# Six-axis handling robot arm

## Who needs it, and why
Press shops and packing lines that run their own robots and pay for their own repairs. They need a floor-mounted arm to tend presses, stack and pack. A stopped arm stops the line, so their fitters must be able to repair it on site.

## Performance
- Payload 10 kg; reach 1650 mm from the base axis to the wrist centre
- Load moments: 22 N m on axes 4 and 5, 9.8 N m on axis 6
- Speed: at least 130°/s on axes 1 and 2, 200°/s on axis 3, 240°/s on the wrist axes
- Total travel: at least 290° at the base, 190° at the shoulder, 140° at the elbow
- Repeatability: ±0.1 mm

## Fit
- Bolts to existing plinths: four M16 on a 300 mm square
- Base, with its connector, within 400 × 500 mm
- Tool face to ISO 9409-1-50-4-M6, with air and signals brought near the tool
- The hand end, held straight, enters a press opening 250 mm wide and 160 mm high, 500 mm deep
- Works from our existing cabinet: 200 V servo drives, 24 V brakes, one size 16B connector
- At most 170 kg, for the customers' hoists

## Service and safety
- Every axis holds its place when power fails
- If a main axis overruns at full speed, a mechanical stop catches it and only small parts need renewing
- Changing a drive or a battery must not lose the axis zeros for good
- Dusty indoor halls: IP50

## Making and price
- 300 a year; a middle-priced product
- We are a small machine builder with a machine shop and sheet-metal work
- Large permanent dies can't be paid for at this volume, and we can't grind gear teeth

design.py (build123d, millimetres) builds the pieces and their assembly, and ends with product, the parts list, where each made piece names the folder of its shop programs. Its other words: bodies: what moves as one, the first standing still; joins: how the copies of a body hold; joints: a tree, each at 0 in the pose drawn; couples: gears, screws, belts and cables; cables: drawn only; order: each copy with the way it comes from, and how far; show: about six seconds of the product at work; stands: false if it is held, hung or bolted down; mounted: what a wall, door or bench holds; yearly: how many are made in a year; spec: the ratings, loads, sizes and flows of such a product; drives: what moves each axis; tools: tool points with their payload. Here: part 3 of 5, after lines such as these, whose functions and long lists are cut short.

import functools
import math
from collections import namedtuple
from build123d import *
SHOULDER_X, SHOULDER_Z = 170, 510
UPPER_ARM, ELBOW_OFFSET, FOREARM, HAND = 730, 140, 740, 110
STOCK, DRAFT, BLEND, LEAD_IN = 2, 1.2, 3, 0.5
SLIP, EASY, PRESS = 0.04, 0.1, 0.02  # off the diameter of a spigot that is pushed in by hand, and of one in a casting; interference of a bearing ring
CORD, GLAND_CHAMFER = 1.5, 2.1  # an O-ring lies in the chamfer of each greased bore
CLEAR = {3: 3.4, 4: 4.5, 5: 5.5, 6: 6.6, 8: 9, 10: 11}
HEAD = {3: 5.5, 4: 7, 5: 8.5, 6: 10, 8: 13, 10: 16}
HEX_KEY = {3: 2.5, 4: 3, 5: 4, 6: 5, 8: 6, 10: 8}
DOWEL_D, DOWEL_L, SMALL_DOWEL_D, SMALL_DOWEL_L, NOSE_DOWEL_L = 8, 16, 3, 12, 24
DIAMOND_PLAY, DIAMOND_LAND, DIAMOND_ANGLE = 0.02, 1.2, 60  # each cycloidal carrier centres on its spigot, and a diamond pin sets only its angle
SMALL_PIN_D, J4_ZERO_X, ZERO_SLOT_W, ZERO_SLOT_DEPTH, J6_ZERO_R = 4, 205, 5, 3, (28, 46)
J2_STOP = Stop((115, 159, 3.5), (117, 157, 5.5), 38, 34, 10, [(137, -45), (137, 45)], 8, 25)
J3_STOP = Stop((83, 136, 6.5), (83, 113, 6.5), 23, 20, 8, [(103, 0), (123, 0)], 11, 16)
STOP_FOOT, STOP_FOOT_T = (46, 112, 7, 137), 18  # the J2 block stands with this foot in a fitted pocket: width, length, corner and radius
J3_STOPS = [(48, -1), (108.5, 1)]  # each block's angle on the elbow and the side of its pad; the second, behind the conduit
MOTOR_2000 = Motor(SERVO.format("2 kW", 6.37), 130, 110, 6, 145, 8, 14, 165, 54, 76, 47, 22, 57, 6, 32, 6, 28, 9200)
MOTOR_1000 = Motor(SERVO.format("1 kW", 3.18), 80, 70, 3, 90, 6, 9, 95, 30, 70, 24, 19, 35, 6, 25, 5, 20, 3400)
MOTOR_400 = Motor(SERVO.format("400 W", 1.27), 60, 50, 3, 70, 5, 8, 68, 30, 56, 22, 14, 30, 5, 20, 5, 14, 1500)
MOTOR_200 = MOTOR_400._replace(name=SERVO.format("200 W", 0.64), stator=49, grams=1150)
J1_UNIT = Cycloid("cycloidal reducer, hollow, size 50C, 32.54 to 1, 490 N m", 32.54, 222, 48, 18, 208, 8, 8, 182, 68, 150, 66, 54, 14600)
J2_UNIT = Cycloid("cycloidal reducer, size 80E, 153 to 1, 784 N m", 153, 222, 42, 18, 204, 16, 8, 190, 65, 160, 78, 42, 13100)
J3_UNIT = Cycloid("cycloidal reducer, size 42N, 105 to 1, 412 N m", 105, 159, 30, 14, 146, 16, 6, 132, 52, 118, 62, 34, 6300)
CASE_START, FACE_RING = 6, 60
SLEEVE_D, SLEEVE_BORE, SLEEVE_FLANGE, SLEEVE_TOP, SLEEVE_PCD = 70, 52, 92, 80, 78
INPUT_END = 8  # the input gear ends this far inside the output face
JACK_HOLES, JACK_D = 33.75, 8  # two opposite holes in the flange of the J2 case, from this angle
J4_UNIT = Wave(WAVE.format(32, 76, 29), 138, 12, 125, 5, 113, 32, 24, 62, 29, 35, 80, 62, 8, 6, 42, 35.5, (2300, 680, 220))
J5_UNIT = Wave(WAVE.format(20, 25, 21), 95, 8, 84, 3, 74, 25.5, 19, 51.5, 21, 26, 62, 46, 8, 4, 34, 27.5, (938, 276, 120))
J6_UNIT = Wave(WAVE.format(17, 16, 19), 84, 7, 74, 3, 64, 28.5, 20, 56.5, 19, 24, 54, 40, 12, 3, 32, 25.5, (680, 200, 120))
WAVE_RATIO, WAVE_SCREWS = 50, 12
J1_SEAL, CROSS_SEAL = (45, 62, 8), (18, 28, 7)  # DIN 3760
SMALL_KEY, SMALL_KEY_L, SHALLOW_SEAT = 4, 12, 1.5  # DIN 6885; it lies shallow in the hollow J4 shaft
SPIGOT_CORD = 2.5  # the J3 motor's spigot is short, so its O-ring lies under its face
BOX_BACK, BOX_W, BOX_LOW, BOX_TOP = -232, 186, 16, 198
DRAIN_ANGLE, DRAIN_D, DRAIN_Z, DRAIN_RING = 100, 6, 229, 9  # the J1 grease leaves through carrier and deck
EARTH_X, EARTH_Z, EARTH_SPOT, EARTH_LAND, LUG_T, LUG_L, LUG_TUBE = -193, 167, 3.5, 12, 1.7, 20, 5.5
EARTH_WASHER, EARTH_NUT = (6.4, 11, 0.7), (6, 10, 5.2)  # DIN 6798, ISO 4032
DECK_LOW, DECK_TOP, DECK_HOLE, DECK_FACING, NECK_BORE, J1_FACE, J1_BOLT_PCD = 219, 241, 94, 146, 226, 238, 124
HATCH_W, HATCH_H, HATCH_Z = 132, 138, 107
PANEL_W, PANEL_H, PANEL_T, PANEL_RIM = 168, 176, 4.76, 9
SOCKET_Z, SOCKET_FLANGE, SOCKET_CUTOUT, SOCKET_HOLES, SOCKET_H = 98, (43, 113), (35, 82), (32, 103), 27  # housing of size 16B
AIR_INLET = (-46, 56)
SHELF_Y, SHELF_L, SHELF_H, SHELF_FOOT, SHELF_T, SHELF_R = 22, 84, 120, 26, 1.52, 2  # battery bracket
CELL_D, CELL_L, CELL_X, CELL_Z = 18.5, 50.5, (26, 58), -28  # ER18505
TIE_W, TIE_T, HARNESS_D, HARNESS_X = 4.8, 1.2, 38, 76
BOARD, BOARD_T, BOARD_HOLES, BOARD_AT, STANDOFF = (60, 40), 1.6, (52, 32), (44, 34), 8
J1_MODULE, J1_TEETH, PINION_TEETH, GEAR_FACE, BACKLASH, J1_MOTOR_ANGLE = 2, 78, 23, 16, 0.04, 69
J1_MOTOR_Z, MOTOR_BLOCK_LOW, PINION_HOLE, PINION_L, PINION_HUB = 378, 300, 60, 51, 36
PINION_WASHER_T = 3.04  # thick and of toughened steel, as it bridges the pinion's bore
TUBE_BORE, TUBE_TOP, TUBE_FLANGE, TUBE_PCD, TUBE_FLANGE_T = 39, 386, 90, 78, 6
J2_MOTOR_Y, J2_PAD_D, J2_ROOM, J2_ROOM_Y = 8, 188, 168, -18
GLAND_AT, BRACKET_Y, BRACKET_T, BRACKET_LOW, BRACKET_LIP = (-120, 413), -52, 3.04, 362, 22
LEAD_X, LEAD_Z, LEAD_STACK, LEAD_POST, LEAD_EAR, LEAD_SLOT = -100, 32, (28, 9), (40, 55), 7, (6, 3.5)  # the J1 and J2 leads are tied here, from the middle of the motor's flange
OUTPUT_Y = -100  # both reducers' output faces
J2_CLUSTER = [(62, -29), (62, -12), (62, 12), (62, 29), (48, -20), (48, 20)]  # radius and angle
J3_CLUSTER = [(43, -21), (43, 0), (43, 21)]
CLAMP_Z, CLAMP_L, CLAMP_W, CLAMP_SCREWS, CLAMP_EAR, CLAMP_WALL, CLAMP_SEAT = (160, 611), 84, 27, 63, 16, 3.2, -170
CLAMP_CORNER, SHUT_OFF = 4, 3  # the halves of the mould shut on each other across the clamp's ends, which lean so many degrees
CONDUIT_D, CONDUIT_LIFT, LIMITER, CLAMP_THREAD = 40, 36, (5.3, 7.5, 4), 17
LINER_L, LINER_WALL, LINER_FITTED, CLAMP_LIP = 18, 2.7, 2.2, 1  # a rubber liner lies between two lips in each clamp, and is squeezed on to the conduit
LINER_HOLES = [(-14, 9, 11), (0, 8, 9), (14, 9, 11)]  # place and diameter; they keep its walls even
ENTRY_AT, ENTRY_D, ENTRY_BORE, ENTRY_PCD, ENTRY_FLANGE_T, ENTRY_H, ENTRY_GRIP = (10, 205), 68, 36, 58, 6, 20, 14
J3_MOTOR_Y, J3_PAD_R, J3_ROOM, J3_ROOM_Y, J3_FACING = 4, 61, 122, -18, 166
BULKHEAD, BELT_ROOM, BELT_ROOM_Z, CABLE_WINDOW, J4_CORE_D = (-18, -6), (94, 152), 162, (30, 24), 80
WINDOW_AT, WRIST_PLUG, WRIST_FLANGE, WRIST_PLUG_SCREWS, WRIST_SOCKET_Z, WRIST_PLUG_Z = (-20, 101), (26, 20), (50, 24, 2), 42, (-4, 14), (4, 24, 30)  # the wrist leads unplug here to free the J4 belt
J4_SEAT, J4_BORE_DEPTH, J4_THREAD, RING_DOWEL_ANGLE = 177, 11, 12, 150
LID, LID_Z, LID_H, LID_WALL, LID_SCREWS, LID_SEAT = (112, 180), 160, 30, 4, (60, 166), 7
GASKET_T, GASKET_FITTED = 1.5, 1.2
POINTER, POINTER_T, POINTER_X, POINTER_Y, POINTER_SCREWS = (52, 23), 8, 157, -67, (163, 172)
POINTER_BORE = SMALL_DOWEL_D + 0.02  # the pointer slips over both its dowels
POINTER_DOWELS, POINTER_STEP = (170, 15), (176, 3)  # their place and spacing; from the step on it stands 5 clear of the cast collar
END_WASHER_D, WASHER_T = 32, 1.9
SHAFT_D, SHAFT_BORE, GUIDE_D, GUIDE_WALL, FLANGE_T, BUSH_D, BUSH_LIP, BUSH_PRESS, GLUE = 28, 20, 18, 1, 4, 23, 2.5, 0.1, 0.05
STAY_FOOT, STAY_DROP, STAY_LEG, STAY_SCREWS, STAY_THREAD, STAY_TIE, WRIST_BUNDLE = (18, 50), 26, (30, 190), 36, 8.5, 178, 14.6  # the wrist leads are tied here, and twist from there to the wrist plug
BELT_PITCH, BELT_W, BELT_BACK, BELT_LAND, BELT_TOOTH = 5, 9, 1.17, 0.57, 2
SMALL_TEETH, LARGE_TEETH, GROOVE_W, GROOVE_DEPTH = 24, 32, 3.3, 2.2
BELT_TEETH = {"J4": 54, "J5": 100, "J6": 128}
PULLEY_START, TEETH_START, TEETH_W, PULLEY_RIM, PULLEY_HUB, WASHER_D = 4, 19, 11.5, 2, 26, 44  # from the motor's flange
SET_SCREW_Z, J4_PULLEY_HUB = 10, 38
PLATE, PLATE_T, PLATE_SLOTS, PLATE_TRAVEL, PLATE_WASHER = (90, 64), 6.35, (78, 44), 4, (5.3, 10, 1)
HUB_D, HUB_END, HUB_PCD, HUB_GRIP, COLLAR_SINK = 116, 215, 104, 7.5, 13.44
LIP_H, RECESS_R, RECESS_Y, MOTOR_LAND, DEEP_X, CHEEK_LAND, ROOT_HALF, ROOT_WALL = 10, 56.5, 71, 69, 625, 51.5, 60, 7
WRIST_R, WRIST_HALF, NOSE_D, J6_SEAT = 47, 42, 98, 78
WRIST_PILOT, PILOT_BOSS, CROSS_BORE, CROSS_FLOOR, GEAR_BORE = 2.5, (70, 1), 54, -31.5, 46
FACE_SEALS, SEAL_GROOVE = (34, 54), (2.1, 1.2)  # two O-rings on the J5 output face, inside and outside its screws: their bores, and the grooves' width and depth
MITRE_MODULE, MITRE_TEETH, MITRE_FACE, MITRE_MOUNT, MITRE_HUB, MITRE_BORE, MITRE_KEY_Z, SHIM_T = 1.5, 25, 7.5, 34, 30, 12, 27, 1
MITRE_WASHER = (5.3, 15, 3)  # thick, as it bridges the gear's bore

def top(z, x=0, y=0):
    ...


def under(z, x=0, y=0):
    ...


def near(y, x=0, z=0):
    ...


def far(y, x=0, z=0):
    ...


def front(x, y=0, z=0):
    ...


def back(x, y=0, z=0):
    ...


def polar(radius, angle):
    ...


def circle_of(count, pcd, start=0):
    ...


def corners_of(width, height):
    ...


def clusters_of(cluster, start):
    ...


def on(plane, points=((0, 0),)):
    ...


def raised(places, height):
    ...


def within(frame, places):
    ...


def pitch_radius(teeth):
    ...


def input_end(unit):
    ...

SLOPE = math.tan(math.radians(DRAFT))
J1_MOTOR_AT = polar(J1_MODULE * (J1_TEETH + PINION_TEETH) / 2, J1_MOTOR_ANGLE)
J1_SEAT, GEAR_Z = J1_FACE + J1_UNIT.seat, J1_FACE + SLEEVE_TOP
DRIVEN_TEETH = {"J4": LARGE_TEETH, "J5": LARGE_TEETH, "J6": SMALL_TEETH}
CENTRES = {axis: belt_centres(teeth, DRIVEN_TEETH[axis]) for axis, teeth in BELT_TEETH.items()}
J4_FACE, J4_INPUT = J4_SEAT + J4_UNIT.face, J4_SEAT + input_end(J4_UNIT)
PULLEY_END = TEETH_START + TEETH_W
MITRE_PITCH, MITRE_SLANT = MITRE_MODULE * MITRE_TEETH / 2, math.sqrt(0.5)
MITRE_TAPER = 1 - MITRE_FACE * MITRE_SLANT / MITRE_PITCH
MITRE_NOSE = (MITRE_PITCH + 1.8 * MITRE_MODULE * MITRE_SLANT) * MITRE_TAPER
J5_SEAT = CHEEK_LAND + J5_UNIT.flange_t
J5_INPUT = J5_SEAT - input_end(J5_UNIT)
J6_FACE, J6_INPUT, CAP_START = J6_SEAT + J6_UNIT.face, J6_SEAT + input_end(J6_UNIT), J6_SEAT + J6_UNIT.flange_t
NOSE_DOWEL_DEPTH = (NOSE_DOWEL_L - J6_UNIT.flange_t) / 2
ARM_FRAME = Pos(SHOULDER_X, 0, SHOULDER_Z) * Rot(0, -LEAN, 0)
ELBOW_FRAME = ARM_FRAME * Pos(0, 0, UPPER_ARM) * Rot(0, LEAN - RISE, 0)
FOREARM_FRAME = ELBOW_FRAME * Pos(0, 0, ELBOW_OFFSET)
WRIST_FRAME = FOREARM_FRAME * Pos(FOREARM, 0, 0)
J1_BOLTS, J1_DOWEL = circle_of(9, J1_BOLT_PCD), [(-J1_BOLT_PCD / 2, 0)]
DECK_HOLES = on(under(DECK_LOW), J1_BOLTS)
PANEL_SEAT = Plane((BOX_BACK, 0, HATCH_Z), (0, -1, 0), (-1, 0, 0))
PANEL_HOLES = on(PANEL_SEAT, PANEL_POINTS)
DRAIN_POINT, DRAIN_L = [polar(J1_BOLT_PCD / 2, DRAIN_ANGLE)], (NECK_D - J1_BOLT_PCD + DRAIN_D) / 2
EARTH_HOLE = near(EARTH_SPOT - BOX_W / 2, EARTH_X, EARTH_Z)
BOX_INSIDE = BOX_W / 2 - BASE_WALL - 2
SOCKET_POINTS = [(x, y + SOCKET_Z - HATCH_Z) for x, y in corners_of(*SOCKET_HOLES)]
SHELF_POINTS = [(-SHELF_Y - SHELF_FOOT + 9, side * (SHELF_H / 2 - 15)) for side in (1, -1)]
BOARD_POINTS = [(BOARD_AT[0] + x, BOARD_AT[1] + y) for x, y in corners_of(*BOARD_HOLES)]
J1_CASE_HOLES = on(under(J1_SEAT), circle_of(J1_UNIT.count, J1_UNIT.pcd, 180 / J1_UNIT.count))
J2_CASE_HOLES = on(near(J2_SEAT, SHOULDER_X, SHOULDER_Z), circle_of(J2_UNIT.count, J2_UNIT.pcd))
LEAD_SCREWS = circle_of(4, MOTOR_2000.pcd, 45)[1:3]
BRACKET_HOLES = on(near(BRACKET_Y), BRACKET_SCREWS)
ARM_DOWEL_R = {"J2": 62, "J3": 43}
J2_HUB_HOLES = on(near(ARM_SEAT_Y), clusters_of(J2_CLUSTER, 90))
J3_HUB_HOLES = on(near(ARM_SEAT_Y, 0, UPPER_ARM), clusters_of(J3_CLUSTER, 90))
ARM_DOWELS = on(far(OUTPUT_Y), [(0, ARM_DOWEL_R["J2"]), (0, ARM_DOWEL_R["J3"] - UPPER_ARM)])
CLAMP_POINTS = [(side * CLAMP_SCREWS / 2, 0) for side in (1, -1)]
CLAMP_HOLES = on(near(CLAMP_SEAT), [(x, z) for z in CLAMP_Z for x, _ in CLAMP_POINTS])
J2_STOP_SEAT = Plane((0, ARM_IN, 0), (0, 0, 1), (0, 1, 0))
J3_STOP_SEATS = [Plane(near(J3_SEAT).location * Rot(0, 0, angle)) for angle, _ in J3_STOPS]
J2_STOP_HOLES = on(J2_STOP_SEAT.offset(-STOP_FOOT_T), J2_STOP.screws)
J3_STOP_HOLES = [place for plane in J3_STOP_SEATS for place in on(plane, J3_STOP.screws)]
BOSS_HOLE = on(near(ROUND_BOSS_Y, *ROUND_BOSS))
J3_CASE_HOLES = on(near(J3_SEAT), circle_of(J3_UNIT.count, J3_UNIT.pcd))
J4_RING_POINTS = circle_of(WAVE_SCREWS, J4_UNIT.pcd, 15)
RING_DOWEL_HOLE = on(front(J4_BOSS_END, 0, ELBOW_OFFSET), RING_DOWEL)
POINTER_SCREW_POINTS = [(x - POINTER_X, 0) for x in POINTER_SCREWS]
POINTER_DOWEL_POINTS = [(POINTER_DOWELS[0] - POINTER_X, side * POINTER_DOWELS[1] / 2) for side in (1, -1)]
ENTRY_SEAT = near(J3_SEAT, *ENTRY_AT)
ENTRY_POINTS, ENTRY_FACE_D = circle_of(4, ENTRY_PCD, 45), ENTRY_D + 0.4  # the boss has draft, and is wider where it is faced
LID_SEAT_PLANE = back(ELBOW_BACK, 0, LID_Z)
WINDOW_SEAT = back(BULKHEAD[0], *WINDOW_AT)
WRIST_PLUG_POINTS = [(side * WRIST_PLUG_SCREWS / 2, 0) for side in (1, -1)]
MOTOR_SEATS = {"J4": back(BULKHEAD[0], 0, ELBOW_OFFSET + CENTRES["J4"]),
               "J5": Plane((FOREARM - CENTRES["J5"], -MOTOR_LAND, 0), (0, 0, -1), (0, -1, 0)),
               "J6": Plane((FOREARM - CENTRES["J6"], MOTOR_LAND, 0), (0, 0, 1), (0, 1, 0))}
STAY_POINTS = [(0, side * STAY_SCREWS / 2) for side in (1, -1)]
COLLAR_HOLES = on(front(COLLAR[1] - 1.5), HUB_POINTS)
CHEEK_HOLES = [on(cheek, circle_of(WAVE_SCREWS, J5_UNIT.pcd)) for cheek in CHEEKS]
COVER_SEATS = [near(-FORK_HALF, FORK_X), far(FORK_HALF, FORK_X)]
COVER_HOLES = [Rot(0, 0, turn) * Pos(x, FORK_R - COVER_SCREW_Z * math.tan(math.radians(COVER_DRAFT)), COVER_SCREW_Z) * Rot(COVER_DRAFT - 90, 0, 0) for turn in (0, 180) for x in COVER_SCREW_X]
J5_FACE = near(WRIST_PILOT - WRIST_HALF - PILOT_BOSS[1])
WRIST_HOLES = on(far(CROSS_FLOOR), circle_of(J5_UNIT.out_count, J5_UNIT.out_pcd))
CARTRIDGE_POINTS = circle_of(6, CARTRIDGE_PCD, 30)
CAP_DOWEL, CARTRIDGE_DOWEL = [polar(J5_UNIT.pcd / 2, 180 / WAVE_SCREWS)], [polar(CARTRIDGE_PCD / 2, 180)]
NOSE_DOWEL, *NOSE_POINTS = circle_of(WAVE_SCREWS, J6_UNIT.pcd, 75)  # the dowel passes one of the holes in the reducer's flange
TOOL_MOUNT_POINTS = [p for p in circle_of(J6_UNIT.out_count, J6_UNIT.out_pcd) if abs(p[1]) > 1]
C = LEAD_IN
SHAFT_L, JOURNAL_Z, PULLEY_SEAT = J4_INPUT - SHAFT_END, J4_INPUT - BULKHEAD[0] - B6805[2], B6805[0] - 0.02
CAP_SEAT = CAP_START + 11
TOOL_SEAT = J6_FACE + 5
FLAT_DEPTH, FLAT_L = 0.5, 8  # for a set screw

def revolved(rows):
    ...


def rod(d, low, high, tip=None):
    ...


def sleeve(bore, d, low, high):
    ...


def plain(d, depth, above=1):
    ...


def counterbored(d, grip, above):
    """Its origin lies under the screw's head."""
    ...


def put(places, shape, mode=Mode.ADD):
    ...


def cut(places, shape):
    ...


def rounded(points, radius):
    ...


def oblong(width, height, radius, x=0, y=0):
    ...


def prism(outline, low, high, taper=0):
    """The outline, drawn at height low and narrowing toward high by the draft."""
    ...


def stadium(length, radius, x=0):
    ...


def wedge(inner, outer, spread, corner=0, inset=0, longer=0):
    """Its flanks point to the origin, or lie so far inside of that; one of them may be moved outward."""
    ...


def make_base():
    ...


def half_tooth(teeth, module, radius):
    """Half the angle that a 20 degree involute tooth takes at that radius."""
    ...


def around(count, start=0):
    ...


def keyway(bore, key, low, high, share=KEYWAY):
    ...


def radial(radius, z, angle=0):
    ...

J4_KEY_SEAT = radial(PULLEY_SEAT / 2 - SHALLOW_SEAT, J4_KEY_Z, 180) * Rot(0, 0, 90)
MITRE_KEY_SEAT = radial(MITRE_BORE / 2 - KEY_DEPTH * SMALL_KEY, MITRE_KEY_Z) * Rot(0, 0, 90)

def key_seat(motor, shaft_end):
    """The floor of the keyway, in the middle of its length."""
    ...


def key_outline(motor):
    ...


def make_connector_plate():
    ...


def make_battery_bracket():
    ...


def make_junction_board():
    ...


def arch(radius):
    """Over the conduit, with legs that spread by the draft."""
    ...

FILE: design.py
def clamp_body():
    outside = CONDUIT_D / 2 + LINER_FITTED + CLAMP_WALL
    with BuildPart() as body:
        put(near(0), prism(arch(outside), -CLAMP_W, CLAMP_W))
        with Locations((0, 0, CLAMP_EAR / 2)):
            Box(CLAMP_L + 2, CLAMP_W + 2, CLAMP_EAR)
        add(prism(oblong(CLAMP_L, CLAMP_W, CLAMP_CORNER), 0, CONDUIT_LIFT + outside + 1, SHUT_OFF), mode=Mode.INTERSECT)
        pocket = oblong(CLAMP_L / 2, CLAMP_W - 6, 3, CLAMP_L / 4 + outside + CONDUIT_LIFT * SLOPE - 0.2)
        cut(around(2), prism(pocket, CLAMP_EAR + 1, LIMITER[2], DRAFT))
    return body.part


def make_conduit_clamp():
    with BuildPart() as clamp:
        add(clamp_body())
        with BuildPart(mode=Mode.SUBTRACT):  # the liner's bed, between two lips
            put(near(0), prism(arch(CONDUIT_D / 2 + LINER_FITTED), -CLAMP_W, CLAMP_W))
            add(prism(oblong(CLAMP_L, LINER_L + 1.3, 0), 0, 2 * CONDUIT_D, DRAFT / 2), mode=Mode.INTERSECT)
        cut(near(0), prism(arch(CONDUIT_D / 2 + LINER_FITTED - CLAMP_LIP), -CLAMP_W, CLAMP_W))
        cut(on(top(LIMITER[2]), CLAMP_POINTS), plain(LIMITER[1] + 0.3, LIMITER[2] + 1))
    return clamp.part


def make_clamp_liner():
    with BuildPart() as liner:
        with BuildSketch():
            add(arch(CONDUIT_D / 2 + LINER_WALL))
            for x, y, d in [(0, CONDUIT_LIFT, CONDUIT_D), *LINER_HOLES]:
                with Locations((x, y)):
                    Circle(d / 2, mode=Mode.SUBTRACT)
        extrude(amount=LINER_L, dir=(0, 0, 1))
    return liner.part


# The blocks and pads are drawn about their joint's axis.
def make_stop_block():
    with BuildPart() as block:
        add(prism(wedge(*J3_STOP.block, 1), 0, J3_STOP.height))
        cut(on(top(J3_STOP.grip), J3_STOP.screws), counterbored(J3_STOP.screw, J3_STOP.grip, J3_STOP.height))
    return block.part


def stop_foot():
    width, length, corner, radius = STOP_FOOT
    return oblong(width - EASY, length - EASY, corner, radius)


def make_shoulder_stop_block():
    with BuildPart() as block:
        add(prism(stop_foot(), -STOP_FOOT_T, 0))
        add(prism(wedge(*J2_STOP.block, 1), 0, J2_STOP.height))
        cut(on(top(J2_STOP.grip - STOP_FOOT_T), J2_STOP.screws), counterbored(J2_STOP.screw, J2_STOP.grip, STOP_FOOT_T))
    return block.part


def make_buffer_pad(stop=J3_STOP):
    with BuildPart() as pad:
        add(prism(wedge(*stop.pad), 0, stop.pad_height))
    return pad.part


def make_shoulder_buffer_pad():
    return make_buffer_pad(J2_STOP)


def pad_place(stop, side):
    """On that flank of its block, flush with the top."""
    return Rot(0, 0, side * (stop.block[2] + stop.pad[2])) * Pos(0, 0, stop.height - stop.pad_height)


def pointer_outline():
    length, width = POINTER
    with BuildSketch() as shape:
        Rectangle(length, width, align=(Align.MIN, Align.CENTER))
        fillet(shape.vertices().group_by(Axis.X)[0], width / 2 - 1)
    return shape.sketch.face()


def make_zero_pointer():
    start, rise = POINTER_STEP
    with BuildPart() as pointer:
        add(prism(pointer_outline(), 0, POINTER_T))
        cut(top(0, start - POINTER_X), prism(oblong(2 * POINTER[0], POINTER[0], 0, POINTER[0]), -1, rise))
        cut(on(top(POINTER_T), POINTER_SCREW_POINTS), plain(CLEAR[3], POINTER_T + 1))
        cut(on(top(POINTER_T), POINTER_DOWEL_POINTS), plain(POINTER_BORE, POINTER_T + 1))
        cut(top(POINTER_T, J4_ZERO_X - POINTER_X), plain(SMALL_PIN_D, POINTER_T + 1))
    return pointer.part


# ---- Bought reducers: z runs from the output face toward the motor (cycloidal), or from the seat toward the output (strain wave)
def carrier_holes(unit):
    if unit is J1_UNIT:
        return [(10, J1_BOLTS), (5, circle_of(4, TUBE_PCD, 45))]
    return [(8, clusters_of(J2_CLUSTER if unit is J2_UNIT else J3_CLUSTER, 90))]


def make_cycloid_case(unit):
    bore, start = unit.output + 0.6, unit.seat - unit.flange_t
    with BuildPart() as case:
        add(revolved([(bore, CASE_START), (unit.body, CASE_START, 1), (unit.body, start), (unit.flange, start, 1), (unit.flange, unit.seat, C), (unit.body, unit.seat), (unit.body, unit.case_l, 1), (bore, unit.case_l)]))
        cut(on(top(unit.seat), circle_of(unit.count, unit.pcd, 180 / unit.count if unit is J1_UNIT else 0)), plain(CLEAR[unit.screw], unit.flange_t + 1))
        if unit is J2_UNIT:
            cut(on(top(unit.seat), circle_of(2, unit.pcd, JACK_HOLES)), plain(JACK_D, unit.flange_t + 1))
    return case.part


def make_cycloid_carrier(unit):
    dowel = J1_DOWEL if unit is J1_UNIT else [(0, -ARM_DOWEL_R["J2" if unit is J2_UNIT else "J3"])]
    with BuildPart() as carrier:
        add(revolved([(unit.bore, 0, C), (unit.output, 0, 1), (unit.output, unit.length, 1), (unit.bore, unit.length)]))
        if unit is J1_UNIT:
            cut(top(unit.length), plain(SLEEVE_D + 1, unit.length - 30))
            cut(on(top(0), DRAIN_POINT), rod(DRAIN_D, -1, unit.length + 1) + rod(DRAIN_RING + 2 * CORD, -1, 0.8 * CORD))  # the grease way
        cut(top(0), sleeve(FACE_RING - 0.6, FACE_RING + 4.6, -1, 1.6))
        for d, points in carrier_holes(unit):
            cut(on(under(0), points), plain(d, 2 * d + 3))
        cut(on(under(0), dowel), plain(DOWEL_D, DOWEL_L / 2 + 1))
    return carrier.part


def make_input_sleeve():
    with BuildPart() as tube:
        add(revolved([(SLEEVE_BORE, 31), (SLEEVE_D, 31), (SLEEVE_D, J1_UNIT.length + 1), (SLEEVE_FLANGE, J1_UNIT.length + 1), (SLEEVE_FLANGE, SLEEVE_TOP, C), (SLEEVE_BORE + 8, SLEEVE_TOP, C),
                      (SLEEVE_BORE + 8, SLEEVE_TOP - 5), (SLEEVE_BORE, SLEEVE_TOP - 5)]))
        cut(on(top(SLEEVE_TOP), circle_of(6, SLEEVE_PCD)), plain(6, SLEEVE_TOP - J1_UNIT.length))
    return tube.part


def make_input_gear(unit, motor, motor_y):
    shoulder = motor_y - OUTPUT_Y - motor.spigot_h - 1
    floor = motor_y - OUTPUT_Y - motor.shaft_l - 1
    with BuildPart() as gear:
        add(revolved([(CLEAR[motor.end], INPUT_END), (unit.bore - 14, INPUT_END, C), (unit.bore - 14, floor - 6), (unit.bore - 2, floor - 6, 1), (unit.bore - 2, shoulder, C), (motor.shaft + 0.02, shoulder, C),
                      (motor.shaft + 0.02, floor), (CLEAR[motor.end], floor)]))
        add(keyway(motor.shaft, motor.key, floor, shoulder + 1), mode=Mode.SUBTRACT)
    return gear.part


def make_wave_housing(unit):
    with BuildPart() as case:
        add(revolved([(unit.shaft + 0.9, -unit.depth), (unit.body, -unit.depth, 0.8), (unit.body, 0), (unit.flange, 0), (unit.flange, unit.flange_t), (unit.body, unit.flange_t), (unit.body, unit.face - 3, 0.8),
                      (unit.output + 0.9, unit.face - 3), (unit.output + 0.9, 2), (unit.shaft + 0.9, 2)]))
        cut(on(top(unit.flange_t), circle_of(WAVE_SCREWS, unit.pcd, 180 / WAVE_SCREWS)), plain(unit.screw + 0.5, unit.flange_t + 1))
    return case.part


def make_wave_output(unit):
    with BuildPart() as disc:
        add(revolved([(unit.shaft + 0.9, 2.3), (unit.output, 2.3, C), (unit.output, unit.face, C), (unit.shaft + 0.9, unit.face)]))
        cut(on(top(unit.face), circle_of(unit.out_count, unit.out_pcd)), plain(unit.out_screw, 2 * unit.out_screw + 1))
    return disc.part

def make_wave_input(unit):
    low = input_end(unit)
    with BuildPart() as shaft:
        add(revolved([(unit.bore, low), (unit.end, low, 0.3), (unit.end, -unit.depth - 0.4), (unit.shaft, -unit.depth - 0.4), (unit.shaft, unit.face + 1, C), (unit.bore, unit.face + 1)]))
        cut(on(under(low), circle_of(6, unit.end_pcd)), plain(3, 5))
    return shaft.part


# ---- Bought motors: the flange on z = 0, the shaft along z, the sockets toward x
def motor_section(motor):
    notch = motor.pcd / 2 * math.sqrt(0.5) - HEAD[motor.screw] / 2 - 1
    with BuildSketch() as shape:
        Rectangle(motor.frame, motor.frame)
        with Locations(*corners_of(2 * notch + 40, 2 * notch + 40)):
            RectangleRounded(40, 40, HEAD[motor.screw] / 2 + 1, mode=Mode.SUBTRACT)
    return shape.sketch.face()


def sockets(motor):
    """Where the power plug and the encoder plug seat."""
    rise = motor.plug / 7
    return [front(motor.frame / 2 + rise, 0, 0.8 * motor.plug - motor.stator).location, front(motor.cap_d / 2 + rise + 2, 0, -motor.stator - motor.brake - motor.cap / 2).location]


def socket(place, size):
    put([place], rod(size + 2, -size / 2 - 2, 0))
    cut([place], plain(0.65 * size, size / 3 + 0.5))


def make_stator(motor):
    with BuildPart() as stator:
        add(prism(oblong(motor.frame, motor.frame, motor.frame / 16), -motor.flange, 0))
        add(revolved([(0, 0), (motor.spigot, 0), (motor.spigot, motor.spigot_h, C), (0, motor.spigot_h)]))
        add(prism(motor_section(motor), -motor.stator, -motor.flange))
        socket(sockets(motor)[0], motor.plug)
        cut(on(top(0), circle_of(4, motor.pcd, 45)), plain(CLEAR[motor.screw], motor.flange + 1))
        cut(top(0), revolved([(0, -motor.stator - 1), (motor.shaft + 4.6, -motor.stator - 1), (motor.shaft + 4.6, 10 - motor.stator), (motor.frame / 2 + 1, 10 - motor.stator), (motor.frame / 2 + 1, -motor.flange - 4),
                              (motor.shaft + 4.6, -motor.flange - 4), (motor.shaft + 4.6, motor.spigot_h + 1), (0, motor.spigot_h + 1)]))
    return stator.part


def make_rotor(motor):
    journal, tail = motor.shaft + 4, -motor.stator - motor.brake - 4
    with BuildPart() as rotor:
        add(revolved([(0, tail), (journal, tail), (journal, 11 - motor.stator), (motor.frame / 2, 11 - motor.stator), (motor.frame / 2, -motor.flange - 5), (journal, -motor.flange - 5), (journal, motor.spigot_h + 1),
                      (motor.shaft, motor.spigot_h + 1), (motor.shaft, motor.shaft_l, C), (0, motor.shaft_l)]))
        cut([key_seat(motor, motor.shaft_l)], prism(key_outline(motor), 0, motor.key))
        cut(top(motor.shaft_l), plain(motor.end, 2.6 * motor.end))
    return rotor.part


def make_brake(motor):
    with BuildPart() as brake:
        add(prism(motor_section(motor), -motor.stator - motor.brake, -motor.stator))
        chamfer(brake.faces().sort_by(Axis.Z)[0].edges(), 0.6)
        cut(top(0), plain(motor.shaft + 4.6, motor.stator + motor.brake + 1))
    return brake.part


def make_encoder(motor):
    start = -motor.stator - motor.brake
    with BuildPart() as encoder:
        add(revolved([(0, start - motor.cap), (0.88 * motor.cap_d, start - motor.cap, 1), (0.88 * motor.cap_d, start - 0.8 * motor.cap), (motor.cap_d, start - 0.8 * motor.cap, 1), (motor.cap_d, start), (0, start)]))
        socket(sockets(motor)[1], motor.plug)
        cut(top(start), plain(motor.shaft + 4.6, 5))
    return encoder.part


def plug_outlet(size):
    return 0, -size, 0.35 * size


def make_plug(size):
    with BuildPart() as plug:
        add(revolved([(0, -size / 3), (0.65 * size, -size / 3, 0.3), (0.65 * size, 0), (size, 0), (size, 0.7 * size, 1), (0, 0.7 * size)]))
        put(near(0, 0, plug_outlet(size)[2]), rod(0.6 * size, 0, size))
    return plug.part


def make_key(motor):
    with BuildPart() as key:
        add(prism(key_outline(motor), 0, motor.key))
    return key.part


# ---- Other bought parts
def make_belt(axis):
    r1, r2, centres = pitch_radius(SMALL_TEETH), pitch_radius(DRIVEN_TEETH[axis]), CENTRES[axis]
    slant = math.asin((r2 - r1) / centres)
    wrap, run = r1 * (math.pi / 2 - slant), centres * math.cos(slant)

    def point(along, out):  # from the back of the motor's pulley, outside the pitch line
        along = (along + BELT_PITCH * BELT_TEETH[axis] / 2) % (BELT_PITCH * BELT_TEETH[axis]) - BELT_PITCH * BELT_TEETH[axis] / 2
        side, along = math.copysign(1, along), abs(along)
        if along < wrap:
            return -(r1 + out) * math.cos(along / r1), side * (r1 + out) * math.sin(along / r1)
        if along < wrap + run:
            return (along - wrap) * math.cos(slant) - (r1 + out) * math.sin(slant), side * ((along - wrap) * math.sin(slant) + (r1 + out) * math.cos(slant))
        turn = math.pi / 2 + slant - (along - wrap - run) / r2
        return centres + (r2 + out) * math.cos(turn), side * (r2 + out) * math.sin(turn)

    land, ends = 0.04 - BELT_LAND, [point(along, BELT_BACK) for along in (wrap, wrap + run, -wrap - run, -wrap)]
    with BuildPart() as belt:
        with BuildSketch():
            with BuildLine():
                Line(*ends[:2])
                ThreePointArc(ends[1], (centres + r2 + BELT_BACK, 0), ends[2])
                Line(*ends[2:])
                ThreePointArc(ends[3], (-r1 - BELT_BACK, 0), ends[0])
            make_face()
            with BuildLine():
                for k in range(BELT_TEETH[axis]):
                    along = k * BELT_PITCH
                    ThreePointArc(point(along - 1.45, land), point(along, land - BELT_TOOTH), point(along + 1.45, land))
                    Line(point(along + 1.45, land), point(along + BELT_PITCH - 1.45, land))
            make_face(mode=Mode.SUBTRACT)
        extrude(amount=BELT_W)
    return belt.part


def make_mitre_gear():
    """Straight teeth; the cone's apex lies at the origin."""
    pitch, half, inner = MITRE_PITCH, MITRE_SLANT, MITRE_TAPER
    cone = pitch / half
    tip, heel = ((pitch + h * half, pitch - h * half) for h in (MITRE_MODULE, -1.8 * MITRE_MODULE))
    flank = [polar(cone + h * MITRE_MODULE, math.degrees(math.pi * half / MITRE_TEETH - half_tooth(MITRE_TEETH / half, MITRE_MODULE, cone + h * MITRE_MODULE))) for h in (-1.25, -0.6, 0, 0.6, 1.3)]
    section = [Vector(pitch + (h - cone) * half, t, pitch - (h - cone) * half) for h, t in (*flank, *((h, -t) for h, t in flank[::-1]))]
    with BuildPart(mode=Mode.PRIVATE) as gap:
        loft([Face(Wire.make_polygon([corner * size for corner in section])) for size in (0.9 * inner, 1.08)], ruled=True)
    with BuildPart() as gear:
        add(revolved([(MITRE_BORE, MITRE_NOSE), (2 * heel[0] * inner, MITRE_NOSE), (2 * tip[0] * inner, tip[1] * inner), (2 * tip[0], tip[1]), (MITRE_HUB, 2 * pitch - MITRE_HUB / 2),
                      (MITRE_HUB, MITRE_MOUNT, C), (MITRE_BORE, MITRE_MOUNT)]))
        cut(around(MITRE_TEETH), gap.part)
        add(keyway(MITRE_BORE, SMALL_KEY, 0, MITRE_MOUNT + 1), mode=Mode.SUBTRACT)
    return gear.part


def race(size):
    return size[0] + 0.32 * (size[1] - size[0])


def make_inner_ring(size):
    return revolved([(size[0], 0, 0.3), (race(size), 0), (race(size), size[2]), (size[0], size[2], 0.3)])


def make_outer_ring(size):
    return revolved([(race(size) + 0.5, 0), (size[1], 0, 0.3), (size[1], size[2], 0.3), (race(size) + 0.5, size[2])])


def make_lip_seal(bore, d, width):
    """Its open side, which faces the grease, looks along z."""
    wall = (d - bore) / 4
    return revolved([(bore + 0.8 * wall, 0), (d, 0, C), (d, width, C), (d - wall, width), (d - wall, 2.2), (bore + 1.2 * wall, 2.2), (bore + 1.2 * wall, width - 0.5), (bore + 0.7 * wall, width - 0.5),
                     (bore, 0.72 * width), (bore + 0.7 * wall, 2.2)])


def make_o_ring(bore, cord):
    with BuildPart() as ring:
        Torus((bore + cord) / 2, cord / 2)
    return ring.part


def hexagon(across, low, high):
    return prism(rounded(circle_of(6, across / math.cos(math.radians(30)), 30), 0), low, high)


@functools.cache
def make_screw(standard, d, length):
    shank = [(0, -length), (d, -length, 0.1 * d)]
    head, socket_top = {"ISO4762": ([(d, 0), (HEAD[d], 0), (HEAD[d], d, 0.1 * d), (0, d)], d),
                        "ISO7380": ([(d, 0), (1.9 * d, 0), (1.9 * d, 0.08 * d), (1.5 * d, 0.36 * d), (0.85 * d, 0.55 * d), (0, 0.55 * d)], 0.55 * d),
                        "ISO10642": ([(d, -0.62 * d), (2.24 * d, 0), (0, 0)], 0),
                        "ISO4026": ([(d, 0, 0.05 * d), (0, 0)], 0)}[standard]
    with BuildPart() as screw:
        add(revolved(shank + head))
        add(hexagon({"ISO4762": HEX_KEY[d], "ISO4026": d / 2}.get(standard, 0.64 * d), socket_top - (0.55 if standard == "ISO4762" else 0.35) * d, socket_top + 1), mode=Mode.SUBTRACT)
    return screw.part


def make_screw_plug():
    with BuildPart() as plug:  # DIN 906
        add(revolved([(0, -8), (10, -8, C), (10, 0, 0.3), (0, 0)]))
        add(hexagon(5, -4, 1), mode=Mode.SUBTRACT)
    return plug.part


def make_fitting(thread, thread_l, across, d, height, bore):
    """A threaded body with a hexagon and a round nose."""
    with BuildPart() as fitting:
        add(revolved([(0, -thread_l), (thread, -thread_l, C), (thread, 0), (d, 0), (d, height, 1), (0, height)]))
        add(hexagon(across, 0, 0.3 * height))
        cut(top(height), plain(bore, height + thread_l + 1))
    return fitting.part


def make_lock_nut(thread, across, height):
    with BuildPart() as nut:
        with BuildSketch():
            RegularPolygon(across / 2, 6, major_radius=False)
        extrude(amount=height)
        add(rod(0.96 * across + 3.46 * height, 0, height, 0.96 * across), mode=Mode.INTERSECT)
        cut(top(height), plain(thread, height + 1))
    return nut.part


def make_earth_lug():
    with BuildPart() as terminal:
        add(prism(stadium(6, 5, 3), 0, LUG_T))
        put(front(0, 0, LUG_TUBE / 2), revolved([(0, 9), (LUG_TUBE, 9, 1.5), (LUG_TUBE, LUG_L), (3.8, LUG_L), (3.8, 12), (0, 12)]))
        cut(top(LUG_T), plain(6.4, LUG_T + 1))
    return terminal.part


def make_conduit_gland():
    with BuildPart() as gland:
        add(make_fitting(CONDUIT_D, 12, 48, CONDUIT_D + 7, 28, ENTRY_BORE - 2))
        cut(top(28), plain(CONDUIT_D + 0.4, 16))
    return gland.part


def make_elbow_gland():
    floor = ENTRY_H - ENTRY_GRIP
    with BuildPart() as gland:
        add(revolved([(ENTRY_BORE - 2, 0), (ENTRY_D - 1, 0), (ENTRY_D - 1, ENTRY_FLANGE_T, 1), (CONDUIT_D + 7, ENTRY_FLANGE_T), (CONDUIT_D + 7, ENTRY_H, 1),
                      (CONDUIT_D + 0.4, ENTRY_H, 1), (CONDUIT_D + 0.4, floor), (ENTRY_BORE - 2, floor)]))
        cut(on(top(ENTRY_FLANGE_T), ENTRY_POINTS), plain(CLEAR[4], ENTRY_FLANGE_T + 1))
    return gland.part


def make_dowel(d, length):
    return revolved([(0, 0), (d, 0, 0.1 * d), (d, length, 0.1 * d), (0, length)])


def make_diamond_pin():
    """The round shank is pressed in; the head bears on two lands that look along x, and gives way along y."""
    shank, head, waist = DOWEL_D + PRESS, DOWEL_D - DIAMOND_PLAY, DOWEL_D / 2 * math.tan(math.radians(DIAMOND_ANGLE / 2))
    half = [(DOWEL_D / 2, -DIAMOND_LAND / 2), (DOWEL_D / 2, DIAMOND_LAND / 2), (0, DIAMOND_LAND / 2 + waist)]
    with BuildPart() as pin:
        add(revolved([(0, DOWEL_L / 2), (head, DOWEL_L / 2), (head, DOWEL_L, 0.1 * DOWEL_D), (0, DOWEL_L)]))
        add(prism(rounded([*half, *((-x, -y) for x, y in half)], 0), DOWEL_L / 2, DOWEL_L), mode=Mode.INTERSECT)
        add(revolved([(0, 0), (shank, 0, 0.1 * DOWEL_D), (shank, DOWEL_L / 2), (0, DOWEL_L / 2)]))
    return pin.part


def make_connector():
    width, length = SOCKET_FLANGE
    with BuildPart() as housing:
        add(prism(oblong(width, length, 4), 0, 4))
        add(prism(oblong(width, length - 20, 4), 4, SOCKET_H - 5))
        cut(top(0), prism(oblong(width - 6, length - 26, 2), 10, SOCKET_H))
        add(prism(oblong(SOCKET_CUTOUT[0] - 1, SOCKET_CUTOUT[1] - 4, 2), -14, SOCKET_H - 8))  # the contact insert
        cut(on(top(4), corners_of(*SOCKET_HOLES)), plain(CLEAR[4], 5))
        for side in (1, -1):  # two latch levers
            cheek = rounded([(side * y, z) for y, z in [(6, 9), (30, 6), (44, 16), (40, 24), (14, 34), (8, 28), (16, 20)]], 1.5)
            put([front(x).location for x in (width / 2, -width / 2 - 1.5)], prism(cheek, 0, 1.5))
            put(front(0, side * 37, SOCKET_H - 4), prism(oblong(8, 1.5, 0), -width / 2, width / 2))
            put(on(front(0), [(side * 24, 13)]), rod(7, -width / 2 - 3, width / 2 + 3))
        cut(top(0), prism(oblong(width - 6, length - 26, 2), SOCKET_H - 8, SOCKET_H + 10))
    return housing.part


def make_cell():
    return revolved([(0, -CELL_L / 2), (CELL_D, -CELL_L / 2, 0.8), (CELL_D, CELL_L / 2 - 1, 0.8), (6, CELL_L / 2 - 1), (6, CELL_L / 2), (0, CELL_L / 2)])


def make_cable_tie(d, stand_off, sheet=SHELF_T):
    """Round a cell or bundle whose axis is z, and through the bracket behind it."""
    radius = d / 2
    with BuildPart() as tie:
        with BuildSketch():
            Circle(radius + TIE_T)
            Rectangle(2 * (radius + TIE_T), stand_off + sheet + TIE_T, align=(Align.CENTER, Align.MAX))
            Rectangle(2 * radius, stand_off + sheet, align=(Align.CENTER, Align.MAX), mode=Mode.SUBTRACT)
            Circle(radius, mode=Mode.SUBTRACT)
            with Locations((0, radius + 0.2)):
                Rectangle(6, 4.5, align=(Align.CENTER, Align.MIN))
        extrude(amount=TIE_W / 2, both=True)
    return tie.part


def make_lead_tie():
    """Round the four stacked leads and through the bracket; y points away from its face."""
    width, height = LEAD_STACK
    with BuildPart() as tie:
        with BuildSketch():
            with Locations((0, (height - BRACKET_T) / 2)):
                RectangleRounded(width + 2 * TIE_T, height + BRACKET_T + 2 * TIE_T, TIE_T)
                Rectangle(width, height + BRACKET_T, mode=Mode.SUBTRACT)
            with Locations((0, height + 0.2)):
                Rectangle(6, 4.5, align=(Align.CENTER, Align.MIN))
        extrude(amount=TIE_W / 2, both=True)
    return tie.part


def plug_section(inset):
    """One corner is cut off as the key."""
    (x, y), *others = corners_of(WRIST_PLUG[0] - 2 * inset, WRIST_PLUG[1] - 2 * inset)
    return rounded([(x, y - 4), (x - 4, y), *others], 1)


def make_wrist_socket():
    with BuildPart() as housing:
        add(prism(plug_section(0), *WRIST_SOCKET_Z))
        add(prism(oblong(*WRIST_FLANGE[:2], 4), 0, WRIST_FLANGE[2]))
        add(prism(plug_section(1.5), WRIST_PLUG_Z[0], WRIST_SOCKET_Z[1]), mode=Mode.SUBTRACT)
        cut(on(top(WRIST_FLANGE[2]), WRIST_PLUG_POINTS), plain(CLEAR[3], WRIST_FLANGE[2] + 1))
    return housing.part


def make_wrist_plug():
    with BuildPart() as plug:
        add(prism(plug_section(1.5 - PRESS), WRIST_PLUG_Z[0], WRIST_SOCKET_Z[1]))
        add(prism(plug_section(0), WRIST_SOCKET_Z[1], WRIST_PLUG_Z[1]))
        add(prism(oblong(WRIST_PLUG[0] + 2, 8, 1), *WRIST_PLUG_Z[1:]) + rod(WRIST_BUNDLE + 4, *WRIST_PLUG_Z[1:]))  # the hood's cable clamp
    return plug.part


def make_tube_bush():
    return revolved([(TUBE_BORE - 2, -6), (TUBE_BORE, -6, 0.3), (TUBE_BORE, 0), (J1_SEAL[0], 0), (J1_SEAL[0], 3, C), (TUBE_BORE - 2, 3, 2)])


def make_blanking_plug():
    return revolved([(0, -5), (SMALL_PIN_D + PRESS, -5, 0.3), (SMALL_PIN_D + PRESS, 0), (SMALL_PIN_D + 3, 0), (SMALL_PIN_D + 3, 1, 0.3), (0, 1)])


def make_standoff():
    return make_lock_nut(3, 5.5, STANDOFF)


# ---- Where everything stands
def turned(plane, angle):
    return plane.location * Rot(0, 0, angle)


J1_AT = Pos(0, 0, J1_FACE)
J2_CASE_AT, J2_CARRIER_AT = far(OUTPUT_Y, SHOULDER_X, SHOULDER_Z).location, ARM_FRAME * far(OUTPUT_Y).location
J3_CASE_AT, J3_CARRIER_AT = ELBOW_FRAME * far(OUTPUT_Y).location, ARM_FRAME * far(OUTPUT_Y, 0, UPPER_ARM).location
J4_AT, J4_SHAFT_AT, J4_PULLEY_AT = (FOREARM_FRAME * plane.location for plane in (front(J4_SEAT), back(J4_INPUT), back(BULKHEAD[0])))
J5_AT, J5_PULLEY_AT = WRIST_FRAME * far(-J5_SEAT).location, WRIST_FRAME * near(-J5_INPUT).location
J6_AT, ALONG_HAND, ALONG_J5 = (WRIST_FRAME * plane.location for plane in (front(J6_SEAT), front(0), far(0)))
CROSS_AT, GEAR_AT = ALONG_J5 * Rot(0, 0, 180), turned(top(GEAR_Z), J1_MOTOR_ANGLE)
MOTORS = {"J1": MOTOR_2000, "J2": MOTOR_2000, "J3": MOTOR_1000, "J4": MOTOR_400, "J5": MOTOR_200, "J6": MOTOR_200}
MOTOR_AT = {"J1": turned(under(J1_MOTOR_Z, *J1_MOTOR_AT), -90), "J2": turned(near(J2_MOTOR_Y, SHOULDER_X, SHOULDER_Z), -90), "J3": ELBOW_FRAME * near(J3_MOTOR_Y).location,
            "J4": ELBOW_FRAME * MOTOR_SEATS["J4"].location, "J5": FOREARM_FRAME * MOTOR_SEATS["J5"].location, "J6": FOREARM_FRAME * MOTOR_SEATS["J6"].location}
ROTOR_AT = {**MOTOR_AT, "J1": turned(under(J1_MOTOR_Z, *J1_MOTOR_AT), -J1_MOTOR_ANGLE), "J2": near(J2_MOTOR_Y, SHOULDER_X, SHOULDER_Z).location}
# The plugs of the belt motors look toward the tail: each motor is plugged in outside, and its leads trail through the notch of its window.
PLUG_TURN = {"J1": (180, -90), "J2": (-55, -90), "J3": (90, 90), "J4": (25, 40), "J5": (-25, 0), "J6": (-25, 0)}
PLUG_AT = {axis: [MOTOR_AT[axis] * place * Rot(0, 0, turn) for place, turn in zip(sockets(motor), PLUG_TURN[axis])] for axis, motor in MOTORS.items()}
KEY_AT = {axis: ROTOR_AT[axis] * key_seat(motor, motor.shaft_l) for axis, motor in MOTORS.items()}
BELTED = ("J4", "J5", "J6")
BELT_AT = {axis: MOTOR_AT[axis] * Pos(0, 0, TEETH_START + (TEETH_W - BELT_W) / 2) * Rot(0, 0, 90) for axis in BELTED}
SMALL_PULLEY_AT = [*(ROTOR_AT[axis] for axis in BELTED), CROSS_AT * Pos(0, 0, MOTOR_LAND)]
PINION_AT = ROTOR_AT["J1"] * Pos(0, 0, MOTOR_2000.spigot_h + 1)
PANEL_FACE, SHELF_AT = PANEL_SEAT.offset(PANEL_T), Pos(BOX_BACK, SHELF_Y, HATCH_Z)
CELL_AT = [SHELF_AT * Pos(x, SHELF_T + CELL_D / 2, CELL_Z) for x in CELL_X]
STANDOFF_AT = within(SHELF_AT, [far(SHELF_T, x, z).location for x, z in BOARD_POINTS])
JUNCTION_AT = SHELF_AT * far(SHELF_T + STANDOFF, *BOARD_AT).location
INLET_AT = back(BOX_BACK - PANEL_T, *AIR_INLET).location
CONNECTOR_AT = PANEL_FACE.location * Pos(0, SOCKET_Z - HATCH_Z)
CONDUIT_GLAND_AT = near(BRACKET_Y - BRACKET_T, *GLAND_AT).location
J2_STOP_AT, J3_STOP_AT = ARM_FRAME * J2_STOP_SEAT.location, [ELBOW_FRAME * plane.location for plane in J3_STOP_SEATS]
J2_PAD_AT = [J2_STOP_AT * pad_place(J2_STOP, side) for side in (1, -1)]
J3_PAD_AT = [frame * pad_place(J3_STOP, side) for frame, (_, side) in zip(J3_STOP_AT, J3_STOPS)]
STAY_AT = FOREARM_FRAME * turned(front(HUB_END), 90)
BUNDLE_Z = BRACKET_T + WRIST_BUNDLE / 2 - STAY_DROP
MITRE_AT = [ALONG_HAND, CROSS_AT]
SMALL_KEY_AT = [J4_SHAFT_AT * J4_KEY_SEAT, *(frame * MITRE_KEY_SEAT for frame in MITRE_AT)]
CLAMP_AT = within(ARM_FRAME, on(near(CLAMP_SEAT), [(0, z) for z in CLAMP_Z]))
LINER_AT = [frame * near(LINER_L / 2).location for frame in CLAMP_AT]
LID_AT, ENTRY_FRAME = ELBOW_FRAME * LID_SEAT_PLANE.offset(GASKET_FITTED).location, ELBOW_FRAME * ENTRY_SEAT.location
POINTER_AT = FOREARM_FRAME * near(POINTER_Y, POINTER_X).location
COVER_AT = [FOREARM_FRAME * plane.location for plane in COVER_SEATS]
DOWEL_AT = raised([top(J1_FACE, *J1_DOWEL[0]).location * Rot(0, 0, 90), *within(ARM_FRAME, ARM_DOWELS)], -DOWEL_L / 2)  # their lands look round the axis
SMALL_DOWEL_AT = raised([*within(ELBOW_FRAME, RING_DOWEL_HOLE), *within(POINTER_AT, on(top(0), POINTER_DOWEL_POINTS)),
                         *within(ALONG_J5, on(top(CHEEK_LAND), CAP_DOWEL) + on(top(WRIST_HALF), CARTRIDGE_DOWEL))], -SMALL_DOWEL_L / 2)
NOSE_DOWEL_AT = J6_AT * Pos(*NOSE_DOWEL, -NOSE_DOWEL_DEPTH)
# The earth stud bites into its bare land through a serrated washer and is locked by a nut; the lug lies between that and a second nut.
STUD_AT = turned(far(-BOX_INSIDE, EARTH_X, EARTH_Z), 90)
LUG_AT = STUD_AT * Pos(0, 0, EARTH_NUT[2])
LEAD_BRACKET_AT, WRIST_PLUG_AT = top(J1_MOTOR_Z + MOTOR_2000.flange, *J1_MOTOR_AT).location, ELBOW_FRAME * WINDOW_SEAT.location
PLATE_WASHER_AT = {axis: within(MOTOR_AT[axis], on(top(PLATE_T), corners_of(*PLATE_SLOTS))) for axis in BELTED}
RING_DEPTH = 0.4 * CORD
ORANGE, BLACK, SATIN = "#ff6a0a paint", "#101012 paint", "#1c1c1e plastic"


def cap_screws(d, length, body, places, finish="blackened steel"):
    return "ISO4762", d, length, body, places, finish


def bolt_circle(frame, height, count, pcd, start=0, plane=top):
    return within(frame, on(plane(height), circle_of(count, pcd, start)))


def motor_screws(axis):
    return bolt_circle(MOTOR_AT[axis], -MOTORS[axis].flange, 4, MOTORS[axis].pcd, 45, under)


SCREWS = {  # standard, thread, length, body, places, finish
    "Deck screw": cap_screws(10, 35, "base", DECK_HOLES),
    "Cable tube screw": cap_screws(5, 16, "base", bolt_circle(J1_AT, -TUBE_FLANGE_T, 4, TUBE_PCD, 45, under)),
    "Panel screw": ("ISO7380", 5, 12, "base", raised(PANEL_HOLES, PANEL_T), "blackened steel"),
    "Connector screw": cap_screws(4, 8, "base", raised(on(PANEL_FACE, SOCKET_POINTS), 4), "stainless steel"),
    "Battery bracket screw": cap_screws(4, 6, "base", [front(BOX_BACK + SHELF_T, -x, HATCH_Z + z).location for x, z in SHELF_POINTS]),
    "Standoff screw": cap_screws(3, 5, "base", within(SHELF_AT, on(near(0), BOARD_POINTS))),
    "Board screw": cap_screws(3, 5, "base", raised(STANDOFF_AT, STANDOFF + BOARD_T)),
    "Earth screw": ("ISO7380", 6, 25, "base", raised(on(EARTH_HOLE), EARTH_WASHER[2]), "zinc steel"),
    "J1 case screw": cap_screws(8, 30, "turret", raised(J1_CASE_HOLES, J1_UNIT.flange_t)),
    "Centre gear screw": cap_screws(6, 20, "J1 input", bolt_circle(GEAR_AT, GEAR_FACE - 7, 6, SLEEVE_PCD)),
    "Pinion screw": ("ISO7380", 6, 16, "J1 rotor", [PINION_AT * Pos(0, 0, PINION_L + PINION_WASHER_T)], "blackened steel"),
    "J1 motor screw": cap_screws(8, 30, "turret", within(LEAD_BRACKET_AT, on(top(BRACKET_T), LEAD_SCREWS) + on(top(0), [(-x, y) for x, y in LEAD_SCREWS]))),
    "J2 case screw": cap_screws(8, 30, "turret", raised(J2_CASE_HOLES, J2_UNIT.flange_t), ORANGE),
    "J2 motor screw": cap_screws(8, 30, "turret", motor_screws("J2")),
    "J2 draw screw": cap_screws(6, 55, "J2 rotor", [J2_CASE_AT * under(INPUT_END).location]),
    "Conduit bracket screw": cap_screws(6, 16, "turret", raised(BRACKET_HOLES, BRACKET_T)),
    "Shoulder screw": cap_screws(8, 30, "upper arm", within(ARM_FRAME, J2_HUB_HOLES), ORANGE),
    "Elbow screw": cap_screws(8, 30, "upper arm", within(ARM_FRAME, J3_HUB_HOLES), ORANGE),
    "Clamp screw": cap_screws(5, 20, "upper arm", within(ARM_FRAME, raised(CLAMP_HOLES, LIMITER[2] + PLATE_WASHER[2]))),
    "J2 stop screw": cap_screws(J2_STOP.screw, 30, "upper arm", within(ARM_FRAME, raised(J2_STOP_HOLES, J2_STOP.grip))),
    "J3 stop screw": cap_screws(J3_STOP.screw, 25, "elbow", within(ELBOW_FRAME, raised(J3_STOP_HOLES, J3_STOP.grip))),
    "Boss screw": ("ISO7380", 5, 8, "elbow", within(ELBOW_FRAME, BOSS_HOLE), ORANGE),
    "J3 case screw": cap_screws(6, 25, "elbow", within(ELBOW_FRAME, raised(J3_CASE_HOLES, J3_UNIT.flange_t)), ORANGE),
    "J3 motor screw": cap_screws(6, 20, "elbow", motor_screws("J3")),
    "J3 draw screw": cap_screws(5, 70, "J3 rotor", [J3_CASE_AT * under(INPUT_END).location]),

    "Elbow gland screw": cap_screws(4, 12, "elbow", within(ENTRY_FRAME, on(top(ENTRY_FLANGE_T), ENTRY_POINTS))),
    "J4 case screw": cap_screws(J4_UNIT.screw, 45, "elbow", within(J4_AT, on(top(J4_UNIT.flange_t), J4_RING_POINTS))),
    "J4 shaft screw": cap_screws(3, 8, "J4 input", bolt_circle(J4_SHAFT_AT, FLANGE_T, 6, J4_UNIT.end_pcd)),
    "J4 set screw": ("ISO4026", 5, 6, "J4 input", [J4_PULLEY_AT * radial(PULLEY_SEAT / 2 - FLAT_DEPTH + 6, SET_SCREW_Z)], "blackened steel"),
    "Wrist socket screw": cap_screws(3, 8, "elbow", within(WRIST_PLUG_AT, on(top(WRIST_FLANGE[2]), WRIST_PLUG_POINTS))),
    "Pointer screw": ("ISO7380", 3, 16, "elbow", within(POINTER_AT, on(top(POINTER_T), POINTER_SCREW_POINTS)), "blackened steel"),
    "Rear cover screw": cap_screws(4, 16, "elbow", within(LID_AT, on(top(LID_SEAT), corners_of(*LID_SCREWS)))),
    "J4 hub screw": cap_screws(J4_UNIT.out_screw, 20, "forearm", bolt_circle(J4_AT, J4_UNIT.face + HUB_GRIP, J4_UNIT.out_count, J4_UNIT.out_pcd)),
    "Lead stay screw": cap_screws(4, 10, "forearm", within(STAY_AT, on(top(BRACKET_T), STAY_POINTS))),
    "Collar screw": ("ISO10642", 6, 30, "forearm", within(FOREARM_FRAME, COLLAR_HOLES), ORANGE),
    "J5 case screw": cap_screws(3, 14, "forearm", within(FOREARM_FRAME, raised(CHEEK_HOLES[0], J5_UNIT.flange_t))),
    "Support cap screw": cap_screws(3, 14, "forearm", within(FOREARM_FRAME, raised(CHEEK_HOLES[1], J5_UNIT.flange_t))),
    "J5 pulley screw": cap_screws(3, 8, "J5 input", bolt_circle(J5_PULLEY_AT, FLANGE_T, 6, J5_UNIT.end_pcd)),
    "Wrist cover screw": ("ISO7380", 4, 8, "forearm", [place for frame in COVER_AT for place in within(frame, COVER_HOLES)], "blackened steel"),
    "Wrist screw": cap_screws(4, 16, "wrist", within(WRIST_FRAME, WRIST_HOLES)),
    "Cartridge screw": cap_screws(3, 8, "wrist", within(ALONG_J5, on(top(WRIST_HALF + 2.5), CARTRIDGE_POINTS))),
    "Nose screw": cap_screws(3, 25, "wrist", within(ALONG_HAND, on(top(CAP_SEAT), NOSE_POINTS))),
    "Stub screw": cap_screws(3, 8, "J6 input", bolt_circle(ALONG_HAND, J6_INPUT - FLANGE_T, 6, J6_UNIT.end_pcd, 0, under)),
    "Stub gear screw": cap_screws(5, 12, "J6 input", [ALONG_HAND * under(MITRE_NOSE - MITRE_WASHER[2]).location]),
    "Cross gear screw": cap_screws(5, 12, "cross shaft", [CROSS_AT * under(MITRE_NOSE - MITRE_WASHER[2]).location]),
    "Cross shaft screw": cap_screws(5, 12, "cross shaft", [SMALL_PULLEY_AT[3] * Pos(0, 0, PULLEY_END + WASHER_T)]),
    "Tool flange screw": cap_screws(3, 10, "flange", within(ALONG_HAND, on(top(TOOL_SEAT), TOOL_MOUNT_POINTS))),
}
CARRIED_BY = {"J1": "turret", "J2": "turret", "J3": "elbow", "J4": "elbow", "J5": "forearm", "J6": "forearm"}
for axis in BELTED:
    SCREWS[f"{axis} motor screw"] = cap_screws(5, 14, CARRIED_BY[axis], motor_screws(axis))
    SCREWS[f"{axis} plate screw"] = cap_screws(5, 16, CARRIED_BY[axis], raised(PLATE_WASHER_AT[axis], PLATE_WASHER[2]))
    SCREWS[f"{axis} shaft end screw"] = cap_screws(5, 12, f"{axis} rotor", [ROTOR_AT[axis] * Pos(0, 0, PULLEY_END + WASHER_T)])
O_RINGS = {  # bore, cord, body, place
    "J1 case O-ring": (J1_UNIT.body - 0.3, CORD, "turret", top(J1_SEAT + RING_DEPTH).location),
    "J2 case O-ring": (J2_UNIT.body - 0.3, CORD, "turret", J2_CASE_AT * Pos(0, 0, J2_UNIT.seat + RING_DEPTH)),
    "J3 case O-ring": (J3_UNIT.body - 0.3, CORD, "elbow", J3_CASE_AT * Pos(0, 0, J3_UNIT.seat + RING_DEPTH)),
    **{f"{axis} motor O-ring": (MOTORS[axis].spigot - 0.3, CORD, CARRIED_BY[axis], MOTOR_AT[axis] * Pos(0, 0, RING_DEPTH)) for axis in ("J1", "J2")},
    "J3 motor O-ring": (MOTOR_1000.spigot - 2 * SPIGOT_CORD, SPIGOT_CORD, "elbow", MOTOR_AT["J3"] * Pos(0, 0, MOTOR_1000.spigot_h + 0.4 * SPIGOT_CORD)),
    "J1 drain O-ring": (DRAIN_RING, CORD, "base", J1_AT * Pos(*DRAIN_POINT[0], RING_DEPTH)),
    "Cartridge O-ring": (CROSS_BORE - 0.3, CORD, "wrist", ALONG_J5 * Pos(0, 0, WRIST_HALF - RING_DEPTH)),
    **{f"J5 {name} O-ring": (bore, CORD, "wrist", WRIST_FRAME * J5_FACE.offset(-RING_DEPTH).location) for name, bore in zip(("inner", "outer"), FACE_SEALS)},
    "J6 case O-ring": (J6_UNIT.body - 0.3, CORD, "wrist", J6_AT * Pos(0, 0, -RING_DEPTH)),
    **{f"{axis} face O-ring": (FACE_RING, 2, body, frame * Pos(0, 0, 0.8)) for axis, body, frame in (("J1", "base", J1_AT), ("J2", "upper arm", J2_CARRIER_AT), ("J3", "upper arm", J3_CARRIER_AT))},
}


def copies_at(places, piece):
    return [place * piece for place in places]


def screws(name):
    return copies_at(SCREWS[name][4], make_screw(*SCREWS[name][:3]))


def o_ring(name):
    return O_RINGS[name][3] * make_o_ring(*O_RINGS[name][:2])


def motor_parts(maker, axes, places=MOTOR_AT):
    return copies_at([places[axis] for axis in axes], maker(MOTORS[axes[0]]))


if __name__ == "__main__":
    assembly = Compound(children=[
        Location() * make_base(),  # Base-1
        PANEL_SEAT.location * make_connector_plate(),  # Connector plate-1
        CONNECTOR_AT * make_connector(),  # Main connector-1
        INLET_AT * make_fitting(12, 12, 16, 13, 15, 6),  # Air inlet-1
        INLET_AT * Pos(0, 0, -PANEL_T - 2.5) * make_lock_nut(12, 15, 2.5),  # Air inlet nut-1
        LUG_AT * make_earth_lug(),  # Earth lug-1
        *copies_at([EARTH_HOLE.location, LUG_AT * Pos(0, 0, LUG_T)], sleeve(*EARTH_WASHER[:2], 0, EARTH_WASHER[2])),  # Earth washer
        *copies_at([STUD_AT, LUG_AT * Pos(0, 0, LUG_T + EARTH_WASHER[2])], make_lock_nut(*EARTH_NUT)),  # Earth nut
        SHELF_AT * make_battery_bracket(),  # Battery bracket-1
        *copies_at(CELL_AT, make_cell()),  # Encoder cell
        *copies_at(CELL_AT, make_cable_tie(CELL_D, CELL_D / 2)),  # Cable tie
        front(BOX_BACK + HARNESS_X, 0, SOCKET_Z).location * Rot(0, 0, 90) * make_cable_tie(HARNESS_D, SHELF_Y),  # Harness tie-1
        *copies_at(STANDOFF_AT, make_standoff()),  # Standoff
        JUNCTION_AT * make_junction_board(),  # Junction board-1
